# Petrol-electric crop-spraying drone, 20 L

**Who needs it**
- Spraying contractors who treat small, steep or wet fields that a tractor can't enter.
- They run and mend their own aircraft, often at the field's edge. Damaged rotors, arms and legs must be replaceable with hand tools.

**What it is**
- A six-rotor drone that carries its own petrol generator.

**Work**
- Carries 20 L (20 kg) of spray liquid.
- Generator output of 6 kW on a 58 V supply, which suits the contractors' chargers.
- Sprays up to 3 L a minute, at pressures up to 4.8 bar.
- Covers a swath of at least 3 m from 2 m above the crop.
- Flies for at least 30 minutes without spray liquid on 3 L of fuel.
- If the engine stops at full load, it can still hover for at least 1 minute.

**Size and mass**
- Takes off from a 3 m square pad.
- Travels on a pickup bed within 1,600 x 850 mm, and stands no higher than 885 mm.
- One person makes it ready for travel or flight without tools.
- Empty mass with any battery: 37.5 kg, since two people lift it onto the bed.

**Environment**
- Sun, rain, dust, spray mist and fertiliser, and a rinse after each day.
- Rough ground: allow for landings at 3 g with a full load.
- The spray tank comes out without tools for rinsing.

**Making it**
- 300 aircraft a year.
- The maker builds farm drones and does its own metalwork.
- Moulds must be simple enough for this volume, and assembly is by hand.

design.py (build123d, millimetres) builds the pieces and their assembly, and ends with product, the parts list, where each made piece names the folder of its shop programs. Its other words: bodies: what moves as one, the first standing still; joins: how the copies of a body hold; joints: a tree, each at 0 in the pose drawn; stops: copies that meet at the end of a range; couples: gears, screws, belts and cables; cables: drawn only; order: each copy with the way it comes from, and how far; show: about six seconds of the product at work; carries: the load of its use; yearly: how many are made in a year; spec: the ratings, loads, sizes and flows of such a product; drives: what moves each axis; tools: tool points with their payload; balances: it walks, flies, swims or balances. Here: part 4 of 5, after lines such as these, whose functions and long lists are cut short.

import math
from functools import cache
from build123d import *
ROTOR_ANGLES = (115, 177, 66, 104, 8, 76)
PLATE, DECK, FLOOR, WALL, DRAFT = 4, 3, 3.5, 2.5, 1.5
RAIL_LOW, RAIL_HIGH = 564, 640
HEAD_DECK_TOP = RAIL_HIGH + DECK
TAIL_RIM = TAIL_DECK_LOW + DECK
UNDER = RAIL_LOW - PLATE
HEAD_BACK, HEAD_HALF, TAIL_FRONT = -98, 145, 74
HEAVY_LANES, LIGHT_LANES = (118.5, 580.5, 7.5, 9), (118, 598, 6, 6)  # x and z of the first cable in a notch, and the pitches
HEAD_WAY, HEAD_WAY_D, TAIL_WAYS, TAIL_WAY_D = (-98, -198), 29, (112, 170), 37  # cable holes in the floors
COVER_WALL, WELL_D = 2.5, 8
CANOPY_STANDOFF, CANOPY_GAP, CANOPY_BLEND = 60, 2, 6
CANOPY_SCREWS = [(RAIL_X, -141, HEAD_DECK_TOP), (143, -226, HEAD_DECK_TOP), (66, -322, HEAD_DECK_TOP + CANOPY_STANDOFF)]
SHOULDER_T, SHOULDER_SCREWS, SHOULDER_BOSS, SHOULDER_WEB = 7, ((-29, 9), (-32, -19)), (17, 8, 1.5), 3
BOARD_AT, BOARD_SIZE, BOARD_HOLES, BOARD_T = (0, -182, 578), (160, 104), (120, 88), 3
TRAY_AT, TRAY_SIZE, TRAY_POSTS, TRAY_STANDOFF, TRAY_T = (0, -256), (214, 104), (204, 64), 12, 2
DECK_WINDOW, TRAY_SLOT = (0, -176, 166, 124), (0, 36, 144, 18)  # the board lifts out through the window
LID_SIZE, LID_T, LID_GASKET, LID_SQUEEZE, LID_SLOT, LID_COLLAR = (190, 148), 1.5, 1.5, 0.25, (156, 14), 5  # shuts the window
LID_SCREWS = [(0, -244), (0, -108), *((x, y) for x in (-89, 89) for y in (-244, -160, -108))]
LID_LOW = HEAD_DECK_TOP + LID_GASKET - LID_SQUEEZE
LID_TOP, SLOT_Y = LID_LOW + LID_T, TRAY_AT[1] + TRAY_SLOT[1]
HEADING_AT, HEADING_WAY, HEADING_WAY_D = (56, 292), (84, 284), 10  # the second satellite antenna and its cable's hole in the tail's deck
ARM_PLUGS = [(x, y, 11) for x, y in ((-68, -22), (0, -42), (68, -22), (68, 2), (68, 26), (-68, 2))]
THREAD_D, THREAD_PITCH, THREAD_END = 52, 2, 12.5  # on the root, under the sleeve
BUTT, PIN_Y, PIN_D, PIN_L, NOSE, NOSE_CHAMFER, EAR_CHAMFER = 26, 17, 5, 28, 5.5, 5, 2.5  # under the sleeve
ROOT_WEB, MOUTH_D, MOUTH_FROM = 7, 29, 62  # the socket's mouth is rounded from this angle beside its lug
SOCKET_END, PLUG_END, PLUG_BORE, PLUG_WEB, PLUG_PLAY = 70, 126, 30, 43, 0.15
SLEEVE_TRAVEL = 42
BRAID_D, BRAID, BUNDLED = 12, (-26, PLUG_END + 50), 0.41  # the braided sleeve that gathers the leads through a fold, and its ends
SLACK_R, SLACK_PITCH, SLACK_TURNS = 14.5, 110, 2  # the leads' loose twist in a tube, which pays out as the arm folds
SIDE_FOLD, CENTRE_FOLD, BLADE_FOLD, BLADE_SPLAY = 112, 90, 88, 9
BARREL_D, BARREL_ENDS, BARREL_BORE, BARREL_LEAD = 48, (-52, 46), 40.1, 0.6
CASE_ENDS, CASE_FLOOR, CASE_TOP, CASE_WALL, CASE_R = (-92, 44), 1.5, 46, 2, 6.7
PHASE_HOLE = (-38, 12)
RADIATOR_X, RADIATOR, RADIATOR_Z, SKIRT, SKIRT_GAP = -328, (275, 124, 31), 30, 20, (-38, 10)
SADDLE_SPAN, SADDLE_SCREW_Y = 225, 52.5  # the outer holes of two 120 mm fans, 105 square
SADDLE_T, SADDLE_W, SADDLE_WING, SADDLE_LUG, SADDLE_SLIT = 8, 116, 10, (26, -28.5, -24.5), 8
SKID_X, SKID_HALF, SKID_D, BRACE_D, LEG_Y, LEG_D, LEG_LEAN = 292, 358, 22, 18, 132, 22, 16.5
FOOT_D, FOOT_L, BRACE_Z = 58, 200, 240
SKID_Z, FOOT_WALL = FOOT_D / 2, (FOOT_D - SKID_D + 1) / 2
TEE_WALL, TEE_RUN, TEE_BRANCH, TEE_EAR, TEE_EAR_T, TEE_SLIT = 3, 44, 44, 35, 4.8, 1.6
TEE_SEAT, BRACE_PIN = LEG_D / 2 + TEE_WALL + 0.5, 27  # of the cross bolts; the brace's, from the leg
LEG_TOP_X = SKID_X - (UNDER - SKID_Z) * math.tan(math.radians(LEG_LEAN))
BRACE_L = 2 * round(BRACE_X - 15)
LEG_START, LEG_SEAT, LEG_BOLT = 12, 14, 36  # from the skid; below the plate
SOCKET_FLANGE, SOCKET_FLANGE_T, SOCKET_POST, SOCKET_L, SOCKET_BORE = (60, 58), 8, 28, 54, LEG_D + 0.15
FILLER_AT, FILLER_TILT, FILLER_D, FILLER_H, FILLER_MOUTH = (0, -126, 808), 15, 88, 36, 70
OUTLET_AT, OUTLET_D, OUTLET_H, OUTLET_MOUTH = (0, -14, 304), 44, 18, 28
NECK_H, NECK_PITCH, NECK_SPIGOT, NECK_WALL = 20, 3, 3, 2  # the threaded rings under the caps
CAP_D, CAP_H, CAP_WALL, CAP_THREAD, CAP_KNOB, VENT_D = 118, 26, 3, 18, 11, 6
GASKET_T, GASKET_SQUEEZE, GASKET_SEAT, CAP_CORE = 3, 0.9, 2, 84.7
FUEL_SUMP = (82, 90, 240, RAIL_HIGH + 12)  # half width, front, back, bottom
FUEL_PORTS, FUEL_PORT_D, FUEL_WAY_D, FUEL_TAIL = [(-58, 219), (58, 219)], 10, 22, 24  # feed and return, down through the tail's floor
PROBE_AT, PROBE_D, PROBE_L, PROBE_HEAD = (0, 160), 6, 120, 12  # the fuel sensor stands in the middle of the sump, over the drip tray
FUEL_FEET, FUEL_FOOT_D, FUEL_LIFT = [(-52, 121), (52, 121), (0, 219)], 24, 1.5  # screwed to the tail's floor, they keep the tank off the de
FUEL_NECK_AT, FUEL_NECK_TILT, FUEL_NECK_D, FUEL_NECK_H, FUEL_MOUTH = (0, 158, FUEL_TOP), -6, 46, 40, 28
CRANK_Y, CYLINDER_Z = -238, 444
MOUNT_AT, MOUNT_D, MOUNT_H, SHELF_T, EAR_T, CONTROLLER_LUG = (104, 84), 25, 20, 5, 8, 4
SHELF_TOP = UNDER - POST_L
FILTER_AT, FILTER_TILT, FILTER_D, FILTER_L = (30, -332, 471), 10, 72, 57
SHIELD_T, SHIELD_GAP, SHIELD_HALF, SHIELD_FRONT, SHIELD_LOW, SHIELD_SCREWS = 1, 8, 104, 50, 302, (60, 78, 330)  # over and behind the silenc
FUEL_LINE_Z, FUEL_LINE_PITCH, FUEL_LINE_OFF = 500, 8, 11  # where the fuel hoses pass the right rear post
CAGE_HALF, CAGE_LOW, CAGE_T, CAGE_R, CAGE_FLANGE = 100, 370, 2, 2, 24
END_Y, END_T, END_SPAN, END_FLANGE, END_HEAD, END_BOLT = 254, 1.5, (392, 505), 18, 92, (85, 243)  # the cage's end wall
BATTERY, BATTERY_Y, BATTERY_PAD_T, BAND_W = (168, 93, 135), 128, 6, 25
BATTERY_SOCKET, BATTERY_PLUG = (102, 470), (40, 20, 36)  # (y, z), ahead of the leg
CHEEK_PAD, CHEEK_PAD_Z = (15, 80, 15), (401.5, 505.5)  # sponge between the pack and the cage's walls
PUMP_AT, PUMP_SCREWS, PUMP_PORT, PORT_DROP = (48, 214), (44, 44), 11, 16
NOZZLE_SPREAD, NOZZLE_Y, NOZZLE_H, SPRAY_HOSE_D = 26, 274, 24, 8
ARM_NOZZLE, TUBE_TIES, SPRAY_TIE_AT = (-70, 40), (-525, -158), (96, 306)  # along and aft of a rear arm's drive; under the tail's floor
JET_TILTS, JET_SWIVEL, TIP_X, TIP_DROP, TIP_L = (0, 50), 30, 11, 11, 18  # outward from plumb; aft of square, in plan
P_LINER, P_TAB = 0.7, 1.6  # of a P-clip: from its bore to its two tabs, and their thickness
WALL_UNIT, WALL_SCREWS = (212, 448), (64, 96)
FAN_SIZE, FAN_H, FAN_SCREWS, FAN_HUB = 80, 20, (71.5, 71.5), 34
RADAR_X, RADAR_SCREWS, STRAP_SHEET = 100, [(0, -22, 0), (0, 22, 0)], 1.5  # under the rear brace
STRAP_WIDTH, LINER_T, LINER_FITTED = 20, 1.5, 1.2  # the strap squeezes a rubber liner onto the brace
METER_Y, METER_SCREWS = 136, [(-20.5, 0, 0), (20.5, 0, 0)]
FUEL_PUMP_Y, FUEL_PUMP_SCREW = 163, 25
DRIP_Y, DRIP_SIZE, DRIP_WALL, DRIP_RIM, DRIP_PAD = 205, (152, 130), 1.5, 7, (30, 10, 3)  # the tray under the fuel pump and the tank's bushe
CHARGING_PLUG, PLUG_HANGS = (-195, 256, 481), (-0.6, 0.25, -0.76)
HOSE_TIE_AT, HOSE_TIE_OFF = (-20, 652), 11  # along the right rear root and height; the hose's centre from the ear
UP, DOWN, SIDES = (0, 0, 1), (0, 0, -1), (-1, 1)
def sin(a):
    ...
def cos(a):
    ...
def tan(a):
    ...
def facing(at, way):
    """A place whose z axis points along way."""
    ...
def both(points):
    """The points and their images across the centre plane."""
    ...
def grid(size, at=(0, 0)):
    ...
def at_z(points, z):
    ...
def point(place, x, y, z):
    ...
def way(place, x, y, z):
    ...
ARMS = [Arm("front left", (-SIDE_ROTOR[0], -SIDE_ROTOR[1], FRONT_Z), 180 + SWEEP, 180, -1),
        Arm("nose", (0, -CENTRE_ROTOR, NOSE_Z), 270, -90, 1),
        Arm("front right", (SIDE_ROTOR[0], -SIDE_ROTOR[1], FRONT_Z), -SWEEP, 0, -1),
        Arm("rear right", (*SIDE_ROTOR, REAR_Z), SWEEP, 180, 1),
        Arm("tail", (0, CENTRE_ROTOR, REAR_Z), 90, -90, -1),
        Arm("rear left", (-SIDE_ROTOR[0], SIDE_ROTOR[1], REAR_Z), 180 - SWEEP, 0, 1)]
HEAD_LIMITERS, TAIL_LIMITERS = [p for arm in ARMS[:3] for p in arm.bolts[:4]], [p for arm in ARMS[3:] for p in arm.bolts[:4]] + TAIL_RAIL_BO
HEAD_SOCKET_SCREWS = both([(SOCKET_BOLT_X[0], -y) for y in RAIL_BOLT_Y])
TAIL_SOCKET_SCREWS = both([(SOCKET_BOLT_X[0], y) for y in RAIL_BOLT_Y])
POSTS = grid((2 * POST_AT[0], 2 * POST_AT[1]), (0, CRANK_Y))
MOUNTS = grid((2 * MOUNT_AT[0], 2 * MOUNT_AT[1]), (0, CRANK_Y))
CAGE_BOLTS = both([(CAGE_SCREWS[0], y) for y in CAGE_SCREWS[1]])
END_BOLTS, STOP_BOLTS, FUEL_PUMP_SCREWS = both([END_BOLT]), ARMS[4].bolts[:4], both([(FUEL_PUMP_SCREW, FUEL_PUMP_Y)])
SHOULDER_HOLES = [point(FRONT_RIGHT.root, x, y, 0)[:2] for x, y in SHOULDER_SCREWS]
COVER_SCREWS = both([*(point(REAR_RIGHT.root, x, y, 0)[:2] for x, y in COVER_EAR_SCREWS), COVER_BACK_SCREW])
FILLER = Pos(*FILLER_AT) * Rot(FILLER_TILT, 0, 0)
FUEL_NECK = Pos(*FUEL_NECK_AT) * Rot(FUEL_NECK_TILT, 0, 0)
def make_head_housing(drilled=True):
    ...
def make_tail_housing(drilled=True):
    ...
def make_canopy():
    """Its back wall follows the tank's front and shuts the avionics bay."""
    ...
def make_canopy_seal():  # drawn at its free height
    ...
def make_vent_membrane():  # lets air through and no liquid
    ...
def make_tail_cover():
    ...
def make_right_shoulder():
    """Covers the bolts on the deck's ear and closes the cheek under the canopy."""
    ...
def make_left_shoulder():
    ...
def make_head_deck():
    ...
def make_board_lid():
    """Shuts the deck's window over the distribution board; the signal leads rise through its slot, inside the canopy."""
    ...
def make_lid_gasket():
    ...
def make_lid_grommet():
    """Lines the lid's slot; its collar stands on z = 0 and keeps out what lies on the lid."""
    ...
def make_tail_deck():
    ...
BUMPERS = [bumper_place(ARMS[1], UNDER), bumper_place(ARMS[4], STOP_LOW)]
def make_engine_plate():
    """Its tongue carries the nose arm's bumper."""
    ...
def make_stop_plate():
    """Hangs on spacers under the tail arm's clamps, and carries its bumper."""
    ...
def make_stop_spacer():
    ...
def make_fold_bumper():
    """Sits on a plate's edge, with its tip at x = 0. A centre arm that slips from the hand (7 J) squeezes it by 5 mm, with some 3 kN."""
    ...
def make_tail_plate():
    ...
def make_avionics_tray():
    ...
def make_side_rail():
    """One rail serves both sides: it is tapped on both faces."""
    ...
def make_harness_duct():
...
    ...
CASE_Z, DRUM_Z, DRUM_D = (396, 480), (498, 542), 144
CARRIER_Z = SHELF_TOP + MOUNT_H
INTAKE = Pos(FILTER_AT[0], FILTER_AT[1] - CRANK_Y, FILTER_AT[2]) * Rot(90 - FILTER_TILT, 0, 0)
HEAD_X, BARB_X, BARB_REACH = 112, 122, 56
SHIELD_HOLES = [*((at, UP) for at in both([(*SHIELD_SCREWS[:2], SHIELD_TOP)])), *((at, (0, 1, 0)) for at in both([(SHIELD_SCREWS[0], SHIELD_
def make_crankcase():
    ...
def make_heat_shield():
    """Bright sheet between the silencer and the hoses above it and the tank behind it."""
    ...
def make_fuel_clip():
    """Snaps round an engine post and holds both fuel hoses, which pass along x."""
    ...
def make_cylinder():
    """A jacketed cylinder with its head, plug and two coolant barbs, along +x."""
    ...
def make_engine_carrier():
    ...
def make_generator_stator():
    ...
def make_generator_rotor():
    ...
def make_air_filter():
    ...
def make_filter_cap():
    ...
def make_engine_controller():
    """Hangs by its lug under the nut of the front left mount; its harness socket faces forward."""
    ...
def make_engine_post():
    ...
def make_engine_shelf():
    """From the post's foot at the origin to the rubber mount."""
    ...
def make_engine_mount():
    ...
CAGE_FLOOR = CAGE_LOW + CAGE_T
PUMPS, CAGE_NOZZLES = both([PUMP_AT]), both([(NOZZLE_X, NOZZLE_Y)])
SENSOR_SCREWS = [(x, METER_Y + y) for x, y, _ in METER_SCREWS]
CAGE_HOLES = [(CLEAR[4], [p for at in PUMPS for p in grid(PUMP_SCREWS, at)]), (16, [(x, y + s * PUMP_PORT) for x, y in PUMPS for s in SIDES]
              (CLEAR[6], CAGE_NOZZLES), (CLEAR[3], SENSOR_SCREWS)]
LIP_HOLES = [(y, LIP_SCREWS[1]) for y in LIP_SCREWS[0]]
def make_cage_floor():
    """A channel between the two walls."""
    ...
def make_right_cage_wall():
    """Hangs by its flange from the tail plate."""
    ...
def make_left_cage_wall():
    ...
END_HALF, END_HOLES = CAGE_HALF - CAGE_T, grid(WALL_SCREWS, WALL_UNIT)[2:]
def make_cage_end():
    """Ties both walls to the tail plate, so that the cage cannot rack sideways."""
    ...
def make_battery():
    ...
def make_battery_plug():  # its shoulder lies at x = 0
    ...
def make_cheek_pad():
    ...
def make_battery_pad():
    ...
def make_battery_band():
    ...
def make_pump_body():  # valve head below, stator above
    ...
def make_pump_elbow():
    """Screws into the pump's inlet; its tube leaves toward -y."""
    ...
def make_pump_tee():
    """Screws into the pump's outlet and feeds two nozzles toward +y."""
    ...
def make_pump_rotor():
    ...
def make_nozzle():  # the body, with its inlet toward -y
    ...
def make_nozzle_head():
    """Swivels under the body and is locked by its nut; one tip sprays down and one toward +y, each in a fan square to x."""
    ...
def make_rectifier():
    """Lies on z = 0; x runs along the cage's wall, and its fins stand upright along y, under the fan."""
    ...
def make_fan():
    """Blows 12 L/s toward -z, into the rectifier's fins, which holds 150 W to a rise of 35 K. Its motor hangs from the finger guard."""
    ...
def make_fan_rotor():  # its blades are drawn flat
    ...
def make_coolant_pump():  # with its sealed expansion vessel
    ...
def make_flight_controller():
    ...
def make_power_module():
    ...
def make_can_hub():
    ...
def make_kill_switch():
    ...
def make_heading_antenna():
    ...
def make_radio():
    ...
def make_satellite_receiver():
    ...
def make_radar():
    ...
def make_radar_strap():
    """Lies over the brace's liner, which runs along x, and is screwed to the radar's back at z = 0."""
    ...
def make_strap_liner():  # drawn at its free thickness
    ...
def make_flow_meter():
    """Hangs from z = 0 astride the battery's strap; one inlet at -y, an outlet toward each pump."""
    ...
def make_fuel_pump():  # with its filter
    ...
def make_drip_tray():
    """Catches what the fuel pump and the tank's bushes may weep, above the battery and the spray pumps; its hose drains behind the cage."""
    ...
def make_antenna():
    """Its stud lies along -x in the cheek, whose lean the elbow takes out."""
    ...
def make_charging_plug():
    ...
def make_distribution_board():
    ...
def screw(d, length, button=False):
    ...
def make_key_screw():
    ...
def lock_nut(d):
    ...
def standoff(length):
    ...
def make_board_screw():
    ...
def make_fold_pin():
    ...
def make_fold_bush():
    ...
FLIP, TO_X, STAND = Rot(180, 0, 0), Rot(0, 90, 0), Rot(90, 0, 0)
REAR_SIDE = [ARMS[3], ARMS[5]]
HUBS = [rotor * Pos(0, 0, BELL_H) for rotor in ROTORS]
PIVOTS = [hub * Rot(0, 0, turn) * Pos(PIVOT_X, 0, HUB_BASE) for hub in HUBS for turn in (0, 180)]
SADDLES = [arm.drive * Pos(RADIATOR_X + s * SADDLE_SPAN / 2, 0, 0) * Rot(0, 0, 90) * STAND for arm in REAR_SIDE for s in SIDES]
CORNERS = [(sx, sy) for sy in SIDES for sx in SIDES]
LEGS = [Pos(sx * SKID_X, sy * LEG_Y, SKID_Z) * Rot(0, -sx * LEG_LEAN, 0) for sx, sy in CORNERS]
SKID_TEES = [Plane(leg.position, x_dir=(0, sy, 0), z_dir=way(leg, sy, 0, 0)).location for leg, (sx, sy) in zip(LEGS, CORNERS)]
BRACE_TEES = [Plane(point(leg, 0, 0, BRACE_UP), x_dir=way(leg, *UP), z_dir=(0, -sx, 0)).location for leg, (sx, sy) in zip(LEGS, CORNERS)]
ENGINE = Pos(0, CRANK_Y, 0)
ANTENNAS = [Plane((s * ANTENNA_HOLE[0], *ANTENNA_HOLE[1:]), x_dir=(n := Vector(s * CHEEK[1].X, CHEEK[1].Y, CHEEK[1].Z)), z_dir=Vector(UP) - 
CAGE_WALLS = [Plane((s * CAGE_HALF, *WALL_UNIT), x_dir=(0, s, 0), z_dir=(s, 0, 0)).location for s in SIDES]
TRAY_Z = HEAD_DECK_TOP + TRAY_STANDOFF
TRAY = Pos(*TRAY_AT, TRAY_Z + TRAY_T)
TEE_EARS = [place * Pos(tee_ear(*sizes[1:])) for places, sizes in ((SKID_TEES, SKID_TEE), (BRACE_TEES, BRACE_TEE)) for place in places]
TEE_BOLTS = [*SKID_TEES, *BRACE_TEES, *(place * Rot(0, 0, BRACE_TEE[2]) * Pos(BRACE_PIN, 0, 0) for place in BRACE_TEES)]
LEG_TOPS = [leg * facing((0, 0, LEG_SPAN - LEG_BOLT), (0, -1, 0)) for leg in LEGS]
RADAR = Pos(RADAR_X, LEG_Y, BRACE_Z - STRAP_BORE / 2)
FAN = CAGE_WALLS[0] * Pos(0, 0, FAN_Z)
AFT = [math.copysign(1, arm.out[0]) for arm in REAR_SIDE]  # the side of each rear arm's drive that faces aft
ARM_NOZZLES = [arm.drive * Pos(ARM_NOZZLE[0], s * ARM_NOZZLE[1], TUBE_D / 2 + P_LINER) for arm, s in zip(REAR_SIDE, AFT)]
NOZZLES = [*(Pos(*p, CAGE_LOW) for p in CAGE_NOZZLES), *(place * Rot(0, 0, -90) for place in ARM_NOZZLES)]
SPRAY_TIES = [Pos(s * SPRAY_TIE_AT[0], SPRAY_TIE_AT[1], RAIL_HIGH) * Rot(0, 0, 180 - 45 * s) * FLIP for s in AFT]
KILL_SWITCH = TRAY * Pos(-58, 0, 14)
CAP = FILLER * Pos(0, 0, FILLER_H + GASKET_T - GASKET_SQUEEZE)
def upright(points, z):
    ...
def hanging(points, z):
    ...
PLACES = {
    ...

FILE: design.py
    "Saddle screw": [saddle * facing((SADDLE_LUG[0] / 2, SADDLE_LUG[2], 0), (1, 0, 0)) for saddle in SADDLES],
    "Radiator screw": [saddle * facing((s * SADDLE_SCREW_Y, RADIATOR_Z - SADDLE_WING, 0), (0, -1, 0)) for saddle in SADDLES for s in SIDES],
    # landing gear
    "Leg socket": [Pos(sx * LEG_TOP_X, sy * LEG_Y, UNDER) * Rot(0, 0, 90 - 90 * sx) for sx, sy in CORNERS],
    "Socket screw": upright(HEAD_SOCKET_SCREWS + TAIL_SOCKET_SCREWS, RAIL_LOW),
    "Leg": [leg * Pos(0, 0, LEG_START) for leg in LEGS],
    "Brace": [Pos(-BRACE_L / 2, s * LEG_Y, BRACE_Z) * TO_X for s in SIDES],
    "Skid": [Pos(s * SKID_X, SKID_HALF, SKID_Z) * Rot(0, -s * LEG_LEAN, 0) * STAND for s in SIDES],
    "Foot": [facing((sx * SKID_X, sy * (SKID_HALF - FOOT_L), SKID_Z), (0, sy, 0)) for sx, sy in CORNERS],
    "Skid plug": [facing((sx * SKID_X, sy * SKID_HALF, SKID_Z), (0, sy, 0)) for sx, sy in CORNERS],
    "Skid tee": SKID_TEES, "Brace tee": BRACE_TEES, "Ear screw": [ear * Pos(0, 0, TEE_EAR_T) for ear in TEE_EARS],
    "Leg bolt": [place * Pos(0, 0, TEE_SEAT) for place in TEE_BOLTS] + [top * Pos(0, 0, SOCKET_POST / 2) for top in LEG_TOPS],
    "Gear nut": [place * FLIP * Pos(0, 0, z) for places, z in ((TEE_EARS, TEE_EAR_T), (TEE_BOLTS, TEE_SEAT), (LEG_TOPS, SOCKET_POST / 2)) for place in places],
    # generator set
    "Engine post": upright(POSTS, SHELF_TOP), "Post screw": upright(POSTS, RAIL_LOW) + hanging(POSTS, SHELF_TOP - SHELF_T),
    "Engine shelf": [Pos(*p, SHELF_TOP - SHELF_T) * Rot(0, 0, math.degrees(math.atan2(m[1] - p[1], m[0] - p[0]))) for p, m in zip(POSTS, MOUNTS)],
    "Engine mount": upright(MOUNTS, SHELF_TOP), "Mount screw": upright(MOUNTS, CARRIER_Z + EAR_T),
    "Mount nut": hanging(MOUNTS[:1], SHELF_TOP - SHELF_T - CONTROLLER_LUG) + hanging(MOUNTS[1:], SHELF_TOP - SHELF_T),
    "Engine controller": upright(MOUNTS[:1], SHELF_TOP - SHELF_T),
    "Crankcase": [ENGINE], "Engine carrier": [ENGINE], "Generator stator": [ENGINE], "Generator rotor": [ENGINE],
    "Cylinder": [ENGINE * Pos(0, 0, CYLINDER_Z) * Rot(0, 0, turn) for turn in (180, 0)],
    "Air filter": [ENGINE * INTAKE], "Filter cap": [ENGINE * INTAKE * Pos(0, 0, FILTER_L)],
    "Heat shield": [ENGINE], "Shield screw": [ENGINE * facing(at, out) * Pos(0, 0, SHIELD_T) for at, out in SHIELD_HOLES], "Fuel clip": upright(POSTS[-1:], FUEL_LINE_Z),
    # cage
    "Cage bolt": upright(CAGE_BOLTS + END_BOLTS, RAIL_LOW), "Cage nut": hanging(CAGE_BOLTS, UNDER - CAGE_T) + hanging(END_BOLTS, UNDER - END_T),
    "Cage screw": [facing((s * END_HALF, *p), (-s, 0, 0)) for s in SIDES for p in grid(WALL_SCREWS, WALL_UNIT)[:2]],
    "End screw": [facing((s * (END_HALF - END_T), *p), (-s, 0, 0)) for s in SIDES for p in END_HOLES],
    "Lip screw": [facing((s * (CAGE_HALF - 2 * CAGE_T), *p), (-s, 0, 0)) for s in SIDES for p in LIP_HOLES],
    "Lip nut": [facing((s * CAGE_HALF, *p), (s, 0, 0)) for s in SIDES for p in LIP_HOLES],
    "Rectifier": CAGE_WALLS[:1], "Coolant pump": CAGE_WALLS[1:],
    "Fan": [FAN], "Fan rotor": [FAN * Pos(0, 0, 2)], "Fan screw": [FAN * place for place in upright(grid(FAN_SCREWS), FAN_H)],
    "Battery pad": [Pos(0, BATTERY_Y, CAGE_FLOOR)], "Battery": [Pos(0, BATTERY_Y, CAGE_FLOOR + BATTERY_PAD_T)],
    "Battery plug": [Pos(BATTERY[0] / 2 + 12, *BATTERY_SOCKET)],
    "Cheek pad": [Pos(s * (CAGE_HALF - CAGE_T - CHEEK_PAD[0] / 2), BATTERY_Y, z) for s in SIDES for z in CHEEK_PAD_Z],
    "Pump body": upright(PUMPS, CAGE_FLOOR), "Pump rotor": upright(PUMPS, CAGE_FLOOR),
    "Pump screw": hanging(CAGE_HOLES[0][1], CAGE_LOW), "Drip tray": [Pos(0, 0, RAIL_LOW)], "Tray screw": hanging(FUEL_PUMP_SCREWS, UNDER),
    "Pump elbow": upright([(x, y - PUMP_PORT) for x, y in PUMPS], CAGE_LOW), "Pump tee": upright([(x, y + PUMP_PORT) for x, y in PUMPS], CAGE_LOW),
    "Nozzle": NOZZLES, "Nozzle nut": [nozzle * Pos(0, 0, t) for nozzle, t in zip(NOZZLES, (CAGE_T, CAGE_T, P_TAB, P_TAB))],
    "Nozzle head": [Pos(point(nozzle, 0, 0, -NOZZLE_H)) * Rot(0, 0, math.copysign(90 - JET_SWIVEL, -nozzle.position.X)) for nozzle in NOZZLES],
    "Nozzle clip": [place * Rot(0, 0, 90 - 90 * s) for place, s in zip(ARM_NOZZLES, AFT)], "Spray tie": SPRAY_TIES,
    "Tube tie": [arm.drive * Plane((x, 0, 0), x_dir=(0, s, 0), z_dir=(1, 0, 0)).location for arm, s in zip(REAR_SIDE, AFT) for x in TUBE_TIES],
    "Strap liner": [Pos(RADAR_X - STRAP_WIDTH / 2, LEG_Y, BRACE_Z) * TO_X],
    "Radar": [RADAR * FLIP], "Radar strap": [RADAR], "Strap screw": [RADAR * place for place in upright(RADAR_SCREWS, STRAP_SHEET)],
    "Flow meter": upright([(0, METER_Y)], CAGE_LOW), "Fuel pump": upright([(0, FUEL_PUMP_Y)], RAIL_LOW + DRIP_PAD[2]),
    "Sensor screw": upright(SENSOR_SCREWS, CAGE_FLOOR), "Charging plug": [facing(CHARGING_PLUG, PLUG_HANGS)],
    # tanks' caps, avionics and covers
    "Filler neck": [FILLER * Pos(0, 0, FILLER_H - NECK_H)], "Fuel neck": [FUEL_NECK * Pos(0, 0, FUEL_NECK_H - NECK_H)], "Outlet neck": hanging([OUTLET_AT], OUTLET_AT[2]),
    "Cap gasket": [FILLER * Pos(0, 0, FILLER_H - GASKET_SQUEEZE)], "Filler cap": [CAP],
    "Vent valve": [CAP * Pos(0, 0, CAP_WALL + CAP_KNOB)], "Fuel fitting": upright(FUEL_PORTS, FUEL_SUMP[3]),
    "Sensor bush": upright([PROBE_AT], FUEL_SUMP[3]), "Fuel sensor": upright([PROBE_AT], FUEL_SUMP[3]),
    "Fuel cap": [FUEL_NECK * Pos(0, 0, FUEL_NECK_H)], "Outlet": hanging([OUTLET_AT], OUTLET_AT[2] - OUTLET_H),
    "Fuel foot": upright(FUEL_FEET, RAIL_HIGH + FLOOR), "Fuel screw": hanging(FUEL_FEET, RAIL_HIGH),
    "Distribution board": [Pos(*BOARD_AT)], "Board screw": upright(grid(BOARD_HOLES, BOARD_AT), BOARD_AT[2] + BOARD_T),
    "Board lid": [Pos(0, 0, LID_LOW)], "Lid gasket": [Pos(0, 0, LID_LOW - LID_GASKET)], "Lid grommet": [Pos(0, SLOT_Y, LID_TOP)], "Lid screw": upright(LID_SCREWS, LID_TOP),
    "Tray standoff": upright(grid(TRAY_POSTS, TRAY_AT), HEAD_DECK_TOP), "Canopy standoff": upright(both(CANOPY_SCREWS[2:]), HEAD_DECK_TOP),
    "Avionics tray": [Pos(*TRAY_AT, TRAY_Z)], "Flight controller": [TRAY * Pos(0, -4, 0)], "Satellite receiver": [TRAY * Pos(0, -4, 18)],
    "Power module": [TRAY * Pos(-58, 0, 0)], "CAN hub": [TRAY * Pos(58, 0, 0)], "Radio": [TRAY * Pos(0, -40, 0) * Rot(0, 0, 180)],
    "Kill switch": [KILL_SWITCH], "Heading antenna": upright([HEADING_AT], TAIL_RIM), "Deck grommet": upright([HEADING_WAY], TAIL_RIM),
    "Antenna": ANTENNAS, "Antenna nut": [antenna * facing((-WALL, 0, 0), (-1, 0, 0)) for antenna in ANTENNAS],
    "Shoulder screw": upright(both(SHOULDER_HOLES), HEAD_DECK_TOP + SHOULDER_T),
    "Cover screw": upright(grid(TRAY_POSTS, TRAY_AT), TRAY_Z + TRAY_T) + [Pos(x, y, z + COVER_WALL) for x, y, z in both(CANOPY_SCREWS) + at_z(COVER_SCREWS, TAIL_RIM)],
}


def copies(name, piece):
    return [place * piece for place in PLACES[name]]


if __name__ == "__main__":
    assembly = Compound(children=[
        *copies("Head housing", make_head_housing()),  # Head housing
        *copies("Tail housing", make_tail_housing()),  # Tail housing
        *copies("Canopy", make_canopy()),  # Canopy
        *copies("Canopy seal", make_canopy_seal()),  # Canopy seal
        *copies("Tail cover", make_tail_cover()),  # Tail cover
        *copies("Left shoulder", make_left_shoulder()),  # Left shoulder
        *copies("Right shoulder", make_right_shoulder()),  # Right shoulder
        *copies("Engine plate", make_engine_plate()),  # Engine plate
        *copies("Tail plate", make_tail_plate()),  # Tail plate
        *copies("Head deck", make_head_deck()),  # Head deck
        *copies("Tail deck", make_tail_deck()),  # Tail deck
        *copies("Side rail", make_side_rail()),  # Side rail
        *copies("Tank pad", make_tank_pad()),  # Tank pad
        *copies("Tank buffer", make_tank_buffer()),  # Tank buffer
        *copies("Buffer nut", lock_nut(4)),  # Buffer nut
        *copies("Nose screw", screw(4, 10, True)),  # Nose screw
        *copies("Nose nut", lock_nut(4)),  # Nose nut
        *copies("Harness duct", make_harness_duct()),  # Harness duct
        *copies("Duct screw", screw(4, 6, True)),  # Duct screw
        *copies("Rail clip", make_rail_clip()),  # Rail clip
        *copies("Limiter", make_limiter()),  # Limiter
        *copies("Vent membrane", make_vent_membrane()),  # Vent membrane
        *copies("Head grommet", make_head_grommet()),  # Head grommet
        *copies("Tail grommet", make_tail_grommet()),  # Tail grommet
        *copies("Deck grommet", make_deck_grommet()),  # Deck grommet
        *copies("Left harness seal", make_left_harness_seal()),  # Left harness seal
        *copies("Right harness seal", make_right_harness_seal()),  # Right harness seal
        *copies("Harness tie", make_harness_tie()),  # Harness tie
        *copies("Hose tie", make_hose_tie()),  # Hose tie
        *copies("Tail web", make_tail_web()),  # Tail web
        *copies("Head clamp", make_head_clamp()),  # Head clamp
        *copies("Tail clamp", make_tail_clamp()),  # Tail clamp
        *copies("Head bolt", screw(5, 90)),  # Head bolt
        *copies("Tail bolt", screw(5, 75)),  # Tail bolt
        *copies("Rail bolt", screw(5, 100)),  # Rail bolt
        *copies("Web screw", screw(5, 12, True)),  # Web screw
        *copies("Backing plate", make_backing_plate()),  # Backing plate
        *copies("Stop plate", make_stop_plate()),  # Stop plate
        *copies("Stop spacer", make_stop_spacer()),  # Stop spacer
        *copies("Stop bolt", screw(5, 90)),  # Stop bolt
        *copies("Fold bumper", make_fold_bumper()),  # Fold bumper
        *copies("Frame nut", lock_nut(5)),  # Frame nut
        *copies("Rail nut", lock_nut(5)),  # Rail nut
        *copies("Front clip", make_front_clip()),  # Front clip
        *copies("Rear clip", make_rear_clip()),  # Rear clip
        *copies("Clip screw", screw(4, 12, True)),  # Clip screw
        *copies("Side root", make_side_root()),  # Side root
        *copies("Centre root", make_centre_root()),  # Centre root
        *copies("Side root seal", make_side_root_seal()),  # Side root seal
        *copies("Centre root seal", make_centre_root_seal()),  # Centre root seal
        *copies("Fold socket", make_fold_socket()),  # Fold socket
        *copies("Lock sleeve", make_lock_sleeve()),  # Lock sleeve
        *copies("Sleeve ring", make_sleeve_ring()),  # Sleeve ring
        *copies("Fold pin", make_fold_pin()),  # Fold pin
        *copies("Fold bush", make_fold_bush()),  # Fold bush
        *copies("Side tube", make_side_tube()),  # Side tube
        *copies("Centre tube", make_centre_tube()),  # Centre tube
        *copies("Tube screw", screw(3, 5, True)),  # Tube screw
        *copies("Drive clamp", make_drive_clamp()),  # Drive clamp
        *copies("Pinch screw", screw(4, 14)),  # Pinch screw
        *copies("Key screw", make_key_screw()),  # Key screw
        *copies("Controller case", make_controller_case()),  # Controller case
        *copies("Case floor", make_case_floor()),  # Case floor
        *copies("Controller", make_controller()),  # Controller
        *copies("Motor screw", screw(4, 35)),  # Motor screw

        *copies("Lamp lens", make_lamp_lens()),  # Lamp lens
        *copies("Lens screw", screw(3, 8, True)),  # Lens screw
        *copies("Lamp", make_lamp()),  # Lamp
        *copies("Motor base", make_motor_base()),  # Motor base
        *copies("Motor stator", make_motor_stator()),  # Motor stator
        *copies("Bearing outer", make_bearing_outer()),  # Bearing outer
        *copies("Bearing inner", make_bearing_inner()),  # Bearing inner
        *copies("Motor bell", make_motor_bell()),  # Motor bell
        *copies("Magnet ring", make_magnet_ring()),  # Magnet ring
        *copies("Hub", make_hub()),  # Hub
        *copies("Hub plate", make_hub_plate()),  # Hub plate
        *copies("Plate screw", screw(6, 12, True)),  # Plate screw
        *copies("Hub screw", screw(4, 12)),  # Hub screw
        *copies("Pivot screw", make_pivot_screw()),  # Pivot screw
        *copies("Blade washer", make_blade_washer()),  # Blade washer
        *copies("Blade spring", make_blade_spring()),  # Blade spring
        *copies("Clockwise blade", make_clockwise_blade()),  # Clockwise blade
        *copies("Anticlockwise blade", make_anticlockwise_blade()),  # Anticlockwise blade
        *copies("Radiator", make_radiator()),  # Radiator
        *copies("Saddle", make_saddle()),  # Saddle
        *copies("Saddle screw", screw(3, 25)),  # Saddle screw
        *copies("Radiator screw", screw(4, 16)),  # Radiator screw
        *copies("Leg socket", make_leg_socket()),  # Leg socket
        *copies("Socket screw", screw(5, 12, True)),  # Socket screw
        *copies("Leg", make_leg()),  # Leg
        *copies("Brace", make_brace()),  # Brace
        *copies("Skid", make_skid()),  # Skid
        *copies("Foot", make_foot()),  # Foot
        *copies("Skid plug", make_skid_plug()),  # Skid plug
        *copies("Skid tee", make_skid_tee()),  # Skid tee
        *copies("Brace tee", make_brace_tee()),  # Brace tee
        *copies("Ear screw", screw(4, 16)),  # Ear screw
        *copies("Leg bolt", screw(4, 35, True)),  # Leg bolt
        *copies("Gear nut", lock_nut(4)),  # Gear nut
        *copies("Engine post", make_engine_post()),  # Engine post
        *copies("Post screw", screw(6, 16)),  # Post screw
        *copies("Engine shelf", make_engine_shelf()),  # Engine shelf
        *copies("Engine mount", make_engine_mount()),  # Engine mount
        *copies("Mount screw", screw(6, 14)),  # Mount screw
        *copies("Mount nut", lock_nut(6)),  # Mount nut
        *copies("Engine controller", make_engine_controller()),  # Engine controller
        *copies("Crankcase", make_crankcase()),  # Crankcase
        *copies("Cylinder", make_cylinder()),  # Cylinder
        *copies("Engine carrier", make_engine_carrier()),  # Engine carrier
        *copies("Generator stator", make_generator_stator()),  # Generator stator
        *copies("Generator rotor", make_generator_rotor()),  # Generator rotor
        *copies("Air filter", make_air_filter()),  # Air filter
        *copies("Filter cap", make_filter_cap()),  # Filter cap
        *copies("Heat shield", make_heat_shield()),  # Heat shield
        *copies("Shield screw", screw(5, 10, True)),  # Shield screw
        *copies("Fuel clip", make_fuel_clip()),  # Fuel clip
        *copies("Cage floor", make_cage_floor()),  # Cage floor
        *copies("Left cage wall", make_left_cage_wall()),  # Left cage wall
        *copies("Right cage wall", make_right_cage_wall()),  # Right cage wall
        *copies("Cage end", make_cage_end()),  # Cage end
        *copies("End screw", screw(4, 10)),  # End screw
        *copies("Lip screw", screw(4, 12, True)),  # Lip screw
        *copies("Lip nut", lock_nut(4)),  # Lip nut
        *copies("Cage bolt", screw(4, 14)),  # Cage bolt
        *copies("Cage nut", lock_nut(4)),  # Cage nut
        *copies("Cage screw", screw(4, 8)),  # Cage screw
        *copies("Rectifier", make_rectifier()),  # Rectifier
        *copies("Fan", make_fan()),  # Fan
        *copies("Fan rotor", make_fan_rotor()),  # Fan rotor
        *copies("Fan screw", screw(4, 30)),  # Fan screw
        *copies("Coolant pump", make_coolant_pump()),  # Coolant pump
        *copies("Battery pad", make_battery_pad()),  # Battery pad
        *copies("Battery", make_battery()),  # Battery
        *copies("Battery band", make_battery_band()),  # Battery band
        *copies("Battery plug", make_battery_plug()),  # Battery plug
        *copies("Cheek pad", make_cheek_pad()),  # Cheek pad
        *copies("Pump body", make_pump_body()),  # Pump body
        *copies("Pump rotor", make_pump_rotor()),  # Pump rotor
        *copies("Pump screw", screw(4, 10)),  # Pump screw
        *copies("Pump elbow", make_pump_elbow()),  # Pump elbow
        *copies("Pump tee", make_pump_tee()),  # Pump tee
        *copies("Nozzle", make_nozzle()),  # Nozzle
        *copies("Nozzle head", make_nozzle_head()),  # Nozzle head
        *copies("Nozzle nut", lock_nut(6)),  # Nozzle nut
        *copies("Nozzle clip", make_nozzle_clip()),  # Nozzle clip
        *copies("Spray tie", make_spray_tie()),  # Spray tie
        *copies("Tube tie", make_tube_tie()),  # Tube tie
        *copies("Radar", make_radar()),  # Radar
        *copies("Radar strap", make_radar_strap()),  # Radar strap
        *copies("Strap liner", make_strap_liner()),  # Strap liner
        *copies("Strap screw", screw(3, 8, True)),  # Strap screw
        *copies("Flow meter", make_flow_meter()),  # Flow meter
        *copies("Sensor screw", screw(3, 8, True)),  # Sensor screw
        *copies("Fuel pump", make_fuel_pump()),  # Fuel pump
        *copies("Drip tray", make_drip_tray()),  # Drip tray
        *copies("Tray screw", screw(4, 14)),  # Tray screw
        *copies("Charging plug", make_charging_plug()),  # Charging plug
        *copies("Spray tank", make_spray_tank()),  # Spray tank
        *copies("Filler neck", make_filler_neck()),  # Filler neck
        *copies("Outlet neck", make_outlet_neck()),  # Outlet neck
        *copies("Fuel neck", make_fuel_neck()),  # Fuel neck
        *copies("Cap gasket", make_cap_gasket()),  # Cap gasket
        *copies("Filler cap", make_filler_cap()),  # Filler cap
        *copies("Vent valve", make_vent_valve()),  # Vent valve
        *copies("Outlet", make_outlet()),  # Outlet
        *copies("Fuel tank", make_fuel_tank()),  # Fuel tank
        *copies("Fuel fitting", make_fuel_fitting()),  # Fuel fitting
        *copies("Sensor bush", make_sensor_bush()),  # Sensor bush
        *copies("Fuel sensor", make_fuel_sensor()),  # Fuel sensor
        *copies("Fuel foot", make_fuel_foot()),  # Fuel foot
        *copies("Fuel screw", screw(5, 10, True)),  # Fuel screw
        *copies("Fuel cap", make_fuel_cap()),  # Fuel cap
        *copies("Distribution board", make_distribution_board()),  # Distribution board
        *copies("Board screw", make_board_screw()),  # Board screw
        *copies("Board lid", make_board_lid()),  # Board lid
        *copies("Lid gasket", make_lid_gasket()),  # Lid gasket
        *copies("Lid grommet", make_lid_grommet()),  # Lid grommet
        *copies("Lid screw", screw(3, 6, True)),  # Lid screw
        *copies("Tray standoff", standoff(TRAY_STANDOFF)),  # Tray standoff
        *copies("Canopy standoff", standoff(CANOPY_STANDOFF)),  # Canopy standoff
        *copies("Avionics tray", make_avionics_tray()),  # Avionics tray
        *copies("Flight controller", make_flight_controller()),  # Flight controller
        *copies("Satellite receiver", make_satellite_receiver()),  # Satellite receiver
        *copies("Power module", make_power_module()),  # Power module
        *copies("CAN hub", make_can_hub()),  # CAN hub
        *copies("Radio", make_radio()),  # Radio
        *copies("Kill switch", make_kill_switch()),  # Kill switch
        *copies("Heading antenna", make_heading_antenna()),  # Heading antenna
        *copies("Antenna", make_antenna()),  # Antenna
        *copies("Antenna nut", lock_nut(6)),  # Antenna nut
        *copies("Shoulder screw", screw(3, 10, True)),  # Shoulder screw
        *copies("Cover screw", screw(3, 6, True)),  # Cover screw
    ])


# ---------------------------------------------------------------- product
def every(*names):
    return [f"{name}-{n + 1}" for name in names for n in range(len(PLACES[name]))]


def share(k, count, *names):
    """The copies that fall to the k-th of count equal owners."""
    return [c for name in names for each in [len(PLACES[name]) // count] for c in every(name)[k * each:(k + 1) * each]]


def of_arm(k, part):
    """The root, root seal or tube of arm k."""
    kind = "Side" if ARMS[k].side else "Centre"
    return f"{kind} {part}-{sum(arm.side == ARMS[k].side for arm in ARMS[:k + 1])}"


def clamps_of(k):
    return share(k % 3, 3, "Head clamp" if k < 3 else "Tail clamp")


BLADES = [each for k, arm in enumerate(ARMS) for each in share(k // 2, 3, "Anticlockwise blade" if arm.spin > 0 else "Clockwise blade")]
MOTOR_FIXED, MOTOR_TURNING = ("Motor base", "Motor stator", "Bearing outer"), ("Motor bell", "Magnet ring", "Bearing inner")
GENERATOR_PARTS = ("Crankcase", "Cylinder", "Engine carrier", "Generator stator", "Generator rotor", "Air filter", "Filter cap")
UNSCREWED = 360 * SLEEVE_TRAVEL / THREAD_PITCH
BODIES, JOINTS, STOPS, JOINS, DRIVES, COUPLES = {"frame": []}, [], [], [], [], []


def ready(k):
    """Arm k ready to fold: its sleeve run back, and its blades side by side along it. They point outward on a front side arm, and clear the antenna on a rear one."""
    arm = ARMS[k]
    aim = arm.heading + (0 if arm.side and arm.front else 180) - (math.copysign(BLADE_SPLAY, arm.out[0]) if arm in REAR_SIDE else 0)
    turn = (aim - ROTOR_ANGLES[k]) % 180 - 90
    fold = round(BLADE_FOLD * sin(aim - ROTOR_ANGLES[k] - turn))
    return {f"{arm.name} lock.turn": UNSCREWED, f"{arm.name} rotor": turn, f"{arm.name} blade 1": fold, f"{arm.name} blade 2": -fold}


def stowed(k):
    return {**ready(k), f"{ARMS[k].name} fold": SIDE_FOLD if ARMS[k].side else CENTRE_FOLD}


for k, arm in enumerate(ARMS):
    n, name, tube, root = k + 1, arm.name, of_arm(k, "tube"), of_arm(k, "root")
    BODIES[f"{name} arm"] = [tube, *share(k, 6, "Fold socket", "Fold bush", "Sleeve ring", "Tube screw", "Drive clamp", "Controller case", "Controller", "Case floor",
                                          "Pinch screw", "Key screw", "Motor screw", "Lamp lens", "Lens screw", "Lamp", *MOTOR_FIXED)]
    BODIES[f"{name} sleeve"] = [f"Lock sleeve-{n}"]
    BODIES[f"{name} rotor"] = share(k, 6, *MOTOR_TURNING, "Hub", "Hub plate", "Hub screw", "Plate screw", "Pivot screw", "Blade washer", "Blade spring")
    if arm in REAR_SIDE:
        j = REAR_SIDE.index(arm)
        BODIES[f"{name} arm"] += share(j, 2, "Radiator", "Saddle", "Saddle screw", "Radiator screw", "Nozzle clip", "Tube tie") + share(j + 2, 4, "Nozzle", "Nozzle head", "Nozzle nut")
        JOINS += [*([clamp, tube, "clamp"] for clamp in share(j, 2, "Saddle", "Nozzle clip")), *([tie, tube, "tie"] for tie in share(j, 2, "Tube tie"))]
    first = {**stowed(5 - k), **stowed(4)} if arm.side and arm.front else {}  # a front side arm folds last, under the rear one
    end = SIDE_FOLD if arm.side else CENTRE_FOLD
    JOINTS += [{"name": f"{name} fold", "type": "hinge", "on": "frame", "moves": f"{name} arm", "at": point(arm.fold, BUTT, PIN_Y, 0), "axis": way(arm.fold, *UP),
                "range": [0, end], "after": {**first, **ready(k)}, "holds_by": [f"Lock sleeve-{n}", root]},
               {"name": f"{name} lock", "type": "turn-slide", "on": f"{name} arm", "moves": f"{name} sleeve", "at": point(arm.fold, 0, 0, 0), "axis": arm.out,
                "range": {"slide": [0, SLEEVE_TRAVEL], "turn": [0, UNSCREWED]}},
               {"name": f"{name} rotor", "type": "hinge", "on": f"{name} arm", "moves": f"{name} rotor", "at": point(HUBS[k], 0, 0, 0), "axis": UP}]
    STOPS += [{"joint": f"{name} fold", "at": 0, "between": [f"Fold socket-{n}", root]}]
    if not arm.side:
        STOPS.append({"joint": f"{name} fold", "at": end, "between": [f"Fold bumper-{k // 3 + 1}", f"Lock sleeve-{n}"]})
    # The arm carries the sleeve, and the root's thread leads it; past the thread's end a hand slides it, which is taken as more turns
    COUPLES.append({"follows": f"{name} lock.slide", "drive": f"{name} lock.turn", "ratio": THREAD_PITCH / 360, "between": [f"Lock sleeve-{n}", root]})
    DRIVES.append({"joint": f"{name} rotor", "by": [f"Motor stator-{n}", f"Magnet ring-{n}"], "rated": 4, "peak": 9, "speed": 4300 * 6})
    for j in (2 * k, 2 * k + 1):
        body = f"{name} blade {j % 2 + 1}"
        BODIES[body] = [BLADES[j]]
        JOINTS.append({"name": body, "type": "hinge", "on": f"{name} rotor", "moves": body, "at": point(PIVOTS[j], 0, 0, 0), "axis": UP, "range": [-90, 90],
                       "holds_by": [f"Blade washer-{2 * j + 2}", BLADES[j]]})
    JOINS += [*([clamp, root, "clamp"] for clamp in clamps_of(k)), [f"Fold pin-{n}", root, "press"], *([bush, f"Fold socket-{n}", "press"] for bush in share(k, 6, "Fold bush")),
              [of_arm(k, "root seal"), root, "press"], [f"Fold socket-{n}", tube, "glue"], [f"Drive clamp-{n}", tube, "clamp"],
              [f"Controller-{n}", f"Controller case-{n}", "glue"],  # the controller is potted
              [f"Lamp lens-{n}", f"Drive clamp-{n}", "glue"], [f"Lamp-{n}", f"Lamp lens-{n}", "glue"]]

BODIES.update({"crankshaft": ["Generator rotor-1"], "left pump": ["Pump rotor-1"], "right pump": ["Pump rotor-2"], "fan": ["Fan rotor-1"],
               "filler cap": ["Filler cap-1", "Cap gasket-1", "Vent valve-1"], "fuel cap": ["Fuel cap-1"]})
JOINTS += [{"name": "generator", "type": "hinge", "on": "frame", "moves": "crankshaft", "at": (0, CRANK_Y, DRUM_Z[0]), "axis": UP},
           {"name": "fan", "type": "hinge", "on": "frame", "moves": "fan", "at": point(FAN, 0, 0, FAN_H / 2), "axis": way(FAN, *UP)},
           *({"name": body, "type": "hinge", "on": "frame", "moves": body, "at": (*at, CAGE_FLOOR + 60), "axis": UP} for body, at in zip(("left pump", "right pump"), PUMPS)),
           *({"name": body, "type": "screw", "on": "frame", "moves": body, "at": point(neck, 0, 0, high), "axis": way(neck, *UP), "pitch": NECK_PITCH, "range": [0, 360 * NECK_H / NECK_PITCH], "comes_out": True}
             for body, neck, high in (("filler cap", FILLER, FILLER_H), ("fuel cap", FUEL_NECK, FUEL_NECK_H)))]
# The engine turns the generator, which drives only to start it; the figures are those of the shaft (6.7 kW for 6 kW on the bus), and pistons and rods are not drawn
DRIVES += [{"joint": "generator", "by": ["Generator stator-1", "Generator rotor-1"], "rated": 7.1, "peak": 7.5, "speed": 9000 * 6},
           {"joint": "fan", "by": ["Fan-1", "Fan rotor-1"], "rated": 0.006, "peak": 0.012, "speed": 5000 * 6},
           *({"joint": body, "by": [f"Pump body-{n}", f"Pump rotor-{n}"], "rated": 0.2, "peak": 0.4, "speed": 3000 * 6} for n, body in ((1, "left pump"), (2, "right pump")))]
for k in range(4):
    JOINS += [[f"Foot-{k + 1}", f"Skid-{k % 2 + 1}", "press"], [f"Skid plug-{k + 1}", f"Skid-{k % 2 + 1}", "press"],
              [f"Brace tee-{k + 1}", f"Brace-{k // 2 + 1}", "clamp"], [f"Skid tee-{k + 1}", f"Leg-{k + 1}", "clamp"]]
JOINS += [[f"{lining}-{n}", housing, how] for n in (1, 2)
          for lining, housing, how in (("Tail grommet", "Tail housing-1", "press"), ("Harness tie", "Head housing-1", "glue"), ("Spray tie", "Tail housing-1", "glue"),
                                       ("Vent membrane", "Head housing-1", "glue"))]
JOINS += [[limiter, "Head housing-1" if n < len(HEAD_LIMITERS) else "Tail housing-1", "press"] for n, limiter in enumerate(every("Limiter"))]
JOINS += [["Head grommet-1", "Head housing-1", "press"], ["Deck grommet-1", "Tail deck-1", "press"], ["Lid grommet-1", "Board lid-1", "press"], ["Canopy seal-1", "Canopy-1", "glue"],
          *([seal, "Head housing-1", "glue"] for seal in every("Left harness seal", "Right harness seal")),
          *([tie, base, "glue"] for tie, base in zip(every("Hose tie"), ("Tail housing-1", "Side rail-1", "Tail plate-1"))),
          *([bumper, carrier, "glue"] for bumper, carrier in zip(every("Fold bumper"), ("Engine plate-1", "Stop plate-1"))),
          ["Fuel clip-1", "Engine post-4", "clamp"], ["Strap liner-1", "Brace-2", "glue"], ["Radar strap-1", "Strap liner-1", "clamp"], ["Battery plug-1", "Battery-1", "press"],
          *([pad, f"{side} cage wall-1", "glue"] for n, side in enumerate(("Left", "Right")) for pad in share(n, 2, "Cheek pad")),
          *(["Spray tank-1", buffer, "snap"] for buffer in every("Tank buffer")[:2])]
JOINS += [["Battery pad-1", "Cage floor-1", "glue"], *([f"Tank pad-{n}", f"Side rail-{n}", "glue"] for n in (1, 2)), *(["Spray tank-1", f"Tank pad-{n}", "rests"] for n in (1, 2)),
          ["Filler neck-1", "Spray tank-1", "weld"], ["Outlet neck-1", "Spray tank-1", "weld"], *([spun, "Fuel tank-1", "weld"] for spun in every("Fuel neck", "Fuel foot")),  # spin welds
          *([fitting, "Fuel tank-1", "press"] for fitting in every("Fuel fitting", "Sensor bush")), ["Fuel sensor-1", "Sensor bush-1", "press"],
          ["Cap gasket-1", "Filler cap-1", "press"], ["Vent valve-1", "Filler cap-1", "press"], ["Battery band-1", "Battery-1", "tie"], ["Battery band-1", "Cage floor-1", "tie"],
          ["Satellite receiver-1", "Flight controller-1", "glue"], ["Kill switch-1", "Power module-1", "glue"], ["Heading antenna-1", "Tail deck-1", "glue"],
          *([unit, "Avionics tray-1", "glue"] for unit in every("Flight controller", "Power module", "CAN hub", "Radio"))]  # on damping foam tape


def put(names, start=UP, travel=150):
    return {"put": [names] if isinstance(names, str) else names, "from": tuple(start), "travel": travel}


def driven(names, travel=30):
    """Screws, nuts and whatever else goes in along its own axis, gathered by direction."""
    ways = {}
    for name in names:
        piece, _, n = name.rpartition("-")
        ways.setdefault(tuple(round(v, 4) + 0.0 for v in way(PLACES[piece][int(n) - 1], *UP)), []).append(name)
    return [put(group, along, travel) for along, group in ways.items()]


def group(name, steps, start, travel):
    return [{"group": name, "steps": [{"put": steps[0]}, *steps[1:]]}, put(f"@{name}", start, travel)]


def arm_steps(k):
    n, arm = k + 1, ARMS[k]
    pin, down = way(arm.fold, *UP), way(arm.drive, *DOWN)
    steps = [*group(f"{arm.name} knuckle", [[f"Fold socket-{n}"], *(put(bush, Vector(pin) * s, 30) for bush, s in zip(share(k, 6, "Fold bush"), SIDES))], arm.out, 40), put(f"Fold pin-{n}", pin, 45),
             put(f"Sleeve ring-{n}", arm.out, 80), put(f"Lock sleeve-{n}", arm.out, 140), put(of_arm(k, "tube"), arm.out, 90), *driven(share(k, 6, "Tube screw"))]
    if arm in REAR_SIDE:
        j = REAR_SIDE.index(arm)
        steps += [*(put(saddle, arm.out, 480) for saddle in share(j, 2, "Saddle")), *driven(share(j, 2, "Saddle screw")), put(f"Radiator-{j + 1}", UP, 40),
                  *driven(share(j, 2, "Radiator screw")), put(f"Nozzle clip-{j + 1}", arm.out, 130), put(share(j + 2, 4, "Nozzle", "Nozzle head"), DOWN, 60),
                  *driven([f"Nozzle nut-{j + 3}"]), {"put": share(j, 2, "Tube tie"), "in_place": "tied"}]
    steps += group(f"{arm.name} drive", [[f"Controller case-{n}"], put(f"Controller-{n}", down, 40), put(f"Case floor-{n}", down, 20), put(f"Drive clamp-{n}", down, 20),
                                         put(share(k, 6, *MOTOR_FIXED, *MOTOR_TURNING), UP, 40), *driven(share(k, 6, "Motor screw"), 90),
                                         *group(f"{arm.name} lamp", [[f"Lamp lens-{n}"], put(f"Lamp-{n}", [-v for v in arm.out], 20)], arm.out, 20),
                                         *driven(share(k, 6, "Lens screw"), 15)], arm.out, 100)
    return steps + driven(share(k, 6, "Key screw"), 15) + driven(share(k, 6, "Pinch screw"))


def propeller_steps(k):
    washers = share(k, 6, "Blade washer")
    return [put(f"Hub-{k + 1}", UP, 20), *driven(share(k, 6, "Hub screw")), put(washers[::2], UP, 20), put(BLADES[2 * k:2 * k + 2], UP, 40), put(washers[1::2], UP, 20),
            put(share(k, 6, "Blade spring"), UP, 20), put(f"Hub plate-{k + 1}", UP, 20), *driven(share(k, 6, "Pivot screw", "Plate screw"))]


def post_steps(k):
    """A post with its shelf goes onto the stud of rubber mount k."""
    n, outward = k + 1, math.copysign(60, POSTS[k][1] - CRANK_Y)
    return [put(f"Engine mount-{n}", (math.copysign(1, POSTS[k][0]), 0, 0), 40), *driven([f"Mount screw-{n}"]),
            {"group": f"post {n}", "steps": [{"put": [f"Engine post-{n}"]}, put(f"Engine shelf-{n}", DOWN, 20), *driven([f"Post screw-{n + 4}"])]},
            {"put": [f"@post {n}"], "path": [(0, 0, -19), (0, outward, 0)]}]


CAGE_STEPS = [["Cage floor-1"], put("Left cage wall-1", (-1, 0, 0), 20), put("Right cage wall-1", (1, 0, 0), 20), *driven(every("Lip screw", "Lip nut"), 15),
              put("Cage end-1", (0, 1, 0), 60), *driven(every("Rectifier", "Coolant pump")), *driven(every("Cage screw", "End screw")),
              put(["Fan-1", "Fan rotor-1"], way(FAN, *UP), 20), *driven(every("Fan screw"), 40),
              *({"put": [f"Pump body-{n}", f"Pump rotor-{n}"], "path": [(0, 0, 5), (0, -60, 0), (0, 0, 220)]} for n in (1, 2)),
              *driven(every("Pump screw")), put(every("Pump elbow", "Pump tee"), DOWN, 20),
              *(put(share(k, 4, "Nozzle", "Nozzle head"), DOWN, 20) for k in range(2)), *driven(every("Nozzle nut")[:2]), put("Flow meter-1", DOWN, 20), *driven(every("Sensor screw")),
              put("Battery pad-1", UP, 200), *(put(share(n, 2, "Cheek pad"), (-s, 0, 0), 20) for n, s in enumerate(SIDES))]
ORDER = [
    {"put": every(*GENERATOR_PARTS)}, put("Heat shield-1", (0, 1, 0), 90), *driven(every("Shield screw"), 15),
    *(step for k in range(4) for step in post_steps(k)), put("Engine controller-1", DOWN, 20), *driven(every("Mount nut")[:1], 100), *driven(every("Mount nut")[1:], 15),
    put("Fuel clip-1", UP, 70), put("Engine plate-1", UP, 30), *driven(every("Post screw")[:4]),
    put(every("Leg socket")[:2], DOWN, 20), *driven(every("Socket screw")[:4]),
    put("Head housing-1", UP, 30), put(every("Side rail")),
    *group("tail plate", [["Tail plate-1"], put(every("Leg socket")[2:], DOWN, 20), *driven(every("Socket screw")[4:]), put("Drip tray-1", UP, 20), put("Fuel pump-1", UP, 20),
                          *driven(every("Tray screw")), *driven(every("Hose tie")[2:], 15), *group("cage", CAGE_STEPS, DOWN, 60), *driven(every("Cage bolt", "Cage nut"), 15)], DOWN, 60),
    put("Tail housing-1", UP, 30), put(every("Head grommet", "Tail grommet", "Limiter"), UP, 170),
    *driven(every("Vent membrane", "Tank buffer", "Nose screw", "Left harness seal", "Right harness seal"), 15), *driven(every("Buffer nut", "Nose nut"), 15),
    put(every("Harness duct", "Rail clip"), DOWN, 90), *driven(every("Duct screw"), 15), put(every("Head clamp", "Tail clamp", "Tail web"), UP, 170),
    *(step for k, arm in enumerate(ARMS) for step in group(f"{arm.name} root", [[of_arm(k, "root")], put(of_arm(k, "root seal"), -Vector(arm.out), 130)], arm.out, 130)),
    *(step for n, antenna in enumerate(ANTENNAS) for step in (put(f"Antenna-{n + 1}", way(antenna, 1, 0, 0), 20), *driven([f"Antenna nut-{n + 1}"], 15))),
    {"put": ["Head deck-1"], "path": [(0, 0, 3), (0, 80, 0), (0, 0, 120)]}, put("Tail deck-1", UP, 30),
    *driven(every("Head bolt", "Tail bolt", "Stop bolt", "Web screw", "Rail bolt"), 102), put(every("Backing plate"), DOWN, 30),
    put(every("Stop spacer"), DOWN, 30), put("Stop plate-1", DOWN, 20),
    *({"put": share(k, 6, "Frame nut"), "path": [(0, 0, -7.5 if arm.front else -10 if arm.side else -25), tuple(Vector(arm.out) * 160)]} for k, arm in enumerate(ARMS)),
    *driven(every("Rail nut"), 15), *(put(bumper, way(place, 1, 0, 0), 20) for bumper, place in zip(every("Fold bumper"), BUMPERS)),
    *(put([f"Front clip-{n}", f"Rear clip-{n}"], (s, 0, 0), 30) for n, s in zip((1, 2), SIDES)), *driven(every("Clip screw"), 15),
    put("Charging plug-1", (-1, 0, 0), 30), *driven(every("Hose tie")[:2] + every("Spray tie"), 15),
    *(step for k in (0, 2) for step in (put(f"Leg-{k + 1}", way(LEGS[k], *DOWN), 60), put(f"Brace tee-{k + 1}", way(LEGS[k], *DOWN), 250), put(f"Brace-{k // 2 + 1}", (1, 0, 0), 40),
                                        put(f"Brace tee-{k + 2}", (1, 0, 0), 40), put(f"Leg-{k + 2}", way(LEGS[k + 1], *DOWN), 350))),
    *(step for k in (0, 1) for step in group(f"skid {k + 1}", [[f"Skid-{k + 1}"], put(f"Skid tee-{k + 1}", (0, -1, 0), 260), put(f"Skid tee-{k + 3}", (0, 1, 0), 260)], way(LEGS[k], *DOWN), 45)),
    *driven(every("Ear screw", "Leg bolt"), 36), *driven(every("Gear nut"), 12), *driven(every("Foot"), 210), *driven(every("Skid plug")),
    {"put": ["Strap liner-1"], "in_place": "wound"}, put("Radar strap-1", UP, 30), put("Radar-1", DOWN, 20), *driven(every("Strap screw"), 15),
    *(step for k in range(6) for step in arm_steps(k)),
    put("Distribution board-1"), *driven(every("Board screw"), 90), {"put": every("Harness tie"), "in_place": "tied"},
    put("Lid gasket-1"), *group("lid", [["Board lid-1"], put("Lid grommet-1", UP, 10)], UP, 150), *driven(every("Lid screw")),
    *driven(every("Tray standoff", "Canopy standoff")), put("Avionics tray-1"), *driven(every("Cover screw")[:4]),
    put(every("Flight controller", "Power module", "CAN hub", "Radio")), put(every("Satellite receiver", "Kill switch", "Heading antenna", "Deck grommet")),
    put(every("Left shoulder", "Right shoulder")), *driven(every("Shoulder screw")), *group("canopy", [["Canopy-1"], put("Canopy seal-1", DOWN, 10)], UP, 150),
    *group("fuel tank", [["Fuel tank-1"], *driven(every("Fuel neck")), put(every("Fuel fitting", "Sensor bush", "Fuel foot"), DOWN, 15),
                         put("Fuel sensor-1", DOWN, PROBE_L + 10)], UP, 150),
    {"put": every("Fuel screw"), "path": [(0, 0, -15), (0, -180, 0), (0, 0, 300)]}, put("Tail cover-1", UP, 170), *driven(every("Cover screw")[4:], 60), *driven(every("Fuel cap")), put(every("Tank pad")),
    {"put": ["Battery-1"], "path": [(0, 0, 1), (0, -125, 0), (0, 0, 450)]}, {"put": ["Battery band-1"], "in_place": "tied"},  # through the empty tank bay
    put("Battery plug-1", (1, 0, 0), 20),
    *group("spray tank", [["Spray tank-1"], *driven(every("Filler neck", "Outlet neck")), *driven(every("Outlet"), 45),
                          *group("cap", [["Filler cap-1"], put("Cap gasket-1", way(FILLER, *DOWN), 30), *driven(every("Vent valve"), 15)], way(FILLER, *UP), 30)], UP, 640),
    *(step for k in range(6) for step in propeller_steps(k)),
]


def lead(d, colour, points, body=None, beyond=()):
    """A cable along straight runs from corner to corner, each bent to a little over three diameters; the points beyond lie on body."""
    spots = [("frame" if beyond or not body else body, Vector(p)) for p in points] + [(body, Vector(p)) for p in beyond]
    ways = [(b - a).normalized() for (_, a), (_, b) in zip(spots, spots[1:])]
    through = [(*spots[0], ways[0])]
    for (on, p), before, after in zip(spots[1:], ways, ways[1:]):
        back = 3.1 * d * tan(before.get_angle(after) / 2)
        through += [(on, p - before * back, before), (on, p + after * back, after)] if back > 0.3 else [(on, p, after)]
    return {"d": d, "finish": f"{colour} rubber", "through": [[on, tuple(p), tuple(h)] for on, p, h in [*through, (*spots[-1], ways[-1])]]}


def hose(start, points, end, body="frame"):
    """A coolant hose that hangs in a smooth curve between two barbs or ties, each given as (body, tip, way out)."""
    line = [Vector(p) for p in (start[1], *points, end[1])]
    between = [[body, tuple(p), tuple(((p - a).normalized() + (b - p).normalized()).normalized())] for a, p, b in zip(line, line[1:], line[2:])]
    return {"d": HOSE_D, "finish": "#1626dc rubber", "through": [list(start), *between, [*end[:2], tuple(-v for v in end[2])]]}


def tied_hose(start, points, tie, loop, end):
    """It passes a tie on the body, clear of the folded front arm; the loop between tie and radiator pays out as the rear arm folds."""
    before, after = (("frame", point(tie, 0, 0, HOSE_TIE_OFF), way(tie, 0, s, 0)) for s in SIDES)
    first = hose(start, points, before)
    return {**first, "through": first["through"] + hose(after, loop, end, end[0])["through"][1:]}


def from_board(plug, pole, high):
    """Straight up from an outlet's plus (1) or minus (-1), or from between them."""
    x, y = BOARD_AT[0] + plug[0] + pole * plug[2] / 2, BOARD_AT[1] + plug[1]
    return [(x, y, BOARD_AT[2] + BOARD_T), (x, y, high)]


def from_tray(x, low):
    """From a socket on the tray, down through its slot."""
    y, z = TRAY_AT[1] + TRAY_SLOT[1], TRAY_Z + TRAY_T + 7
    return [(x, y - (14 if abs(x) < 36 else 10.5), z), (x, y, z), (x, y, low)]


def from_switch(x, low):
    """From a socket of the kill switch, down through the tray's slot."""
    start = point(KILL_SWITCH, 0, 25.5, 5)
    return [(x, *start[1:]), (x, SLOT_Y, start[2]), (x, SLOT_Y, low)]


def lane(side, column, row, end):
    """Through the seal in the head's notch, and along the gap between tank and rail."""
    x, z = lane_at(LIGHT_LANES, column, row)
    return [(side * x, HEAD_BACK - 22, z), (side * x, end, z)]


def heavy_lane(side, column, row, end):
    x, z = lane_at(HEAVY_LANES, column, row)
    return [(side * x, HEAD_BACK - 30, z), (side * x, end, z)]


def then_down(run, z):
    return [*run, (*tuple(run[-1])[:2], z)]


def arm_leads(k):
    """Two power leads and a signal cable through root, fold and tube, with their braided sleeve; phases to the motor, and a pair to the lamp."""
    arm, body, side, board = ARMS[k], f"{ARMS[k].name} arm", -1 if k == 5 else 1, CASE_TOP - CASE_WALL - 4.6
    leads = [lead(BRAID_D, "grey", [point(arm.root, x, 0, 0) for x in (BRAID[0], ROOT_WEB)], body, [point(arm.root, x, 0, 0) for x in (PLUG_WEB, BRAID[1])])]
    for n, (d, colour, u, v) in enumerate(((4.5, "red", -5.5, 3), (4.5, "black", 5.5, -2), (3, "white", -5, -7))):
        mouth = point(arm.root, arm.stations[1] - (30 if arm.side else 14.5), u, v)
        run = from_board(ARM_PLUGS[k], 1 - 2 * n, mouth[2] if k == 1 else 612 + 5 * n) if n < 2 else from_tray((-14, -2, 2, 10, 14, -10)[k], mouth[2] if k == 1 else 628)
        if not arm.front:
            riser = (side * (110 + 6 * n), TAIL_WAYS[1] + (-6 if arm.side else 5))
            run += lane(side, n, 1 + arm.side, TAIL_FRONT + 40)
            run += [(*riser, run[-1][2]), (*riser, mouth[2])] + ([] if arm.side else [(riser[0] - 22, *mouth[1:])])
        turn, wide = (31, u) if n < 2 else (27, 0)
        twist = [point(arm.root * Rot(90 * q, 0, 0), BRAID[1] + SLACK_PITCH * (q + 1) / 4, *(SLACK_R * w / math.hypot(u, v) for w in (u, v))) for q in range(4 * SLACK_TURNS + 1)]
        bundled = [point(arm.root, x, BUNDLED * u, BUNDLED * v) for x in (BRAID[0], ROOT_WEB, PLUG_WEB, BRAID[1])]
        inside = [*bundled[2:], *twist, *(point(arm.drive, x, y, z) for x, y, z in ((-40, u, v), (turn, wide, v), (turn, wide, board - d / 2), (4, wide, board - d / 2)))]
        leads.append(lead(d, colour, [*run, mouth, point(arm.root, BRAID[0] - 12, u, v), *bundled[:2]], body, inside))
    for n, colour in enumerate(("blue", "yellow", "orange")):
        x, y = PHASE_HOLE[0] + 3.6 * cos(120 * n), 3.6 * sin(120 * n)
        leads.append(lead(3.5, colour, [point(arm.drive, x, y, z) for z in (board, CASE_TOP + 8.5)], body))
    return [*leads, lead(2, "grey", [point(arm.drive, x, 0, z) for x, z in ((12, board - 1), (35, board - 1), (35, 8), (BARREL_ENDS[1] - 1, 8))], body)]


def radiator_barb(k, side):
    arm = ARMS[k]
    return f"{arm.name} arm", point(arm.drive, RADIATOR_X - RADIATOR[0] / 2 - RADIATOR_BARB[2], side * RADIATOR_BARB[0], RADIATOR_Z + RADIATOR_BARB[1]), way(arm.drive, -1, 0, 0)


def cylinder_barb(side, up):
    return "frame", (side * (BARB_X + 16), CRANK_Y, CYLINDER_Z + up * BARB_REACH), (side, 0, 0)
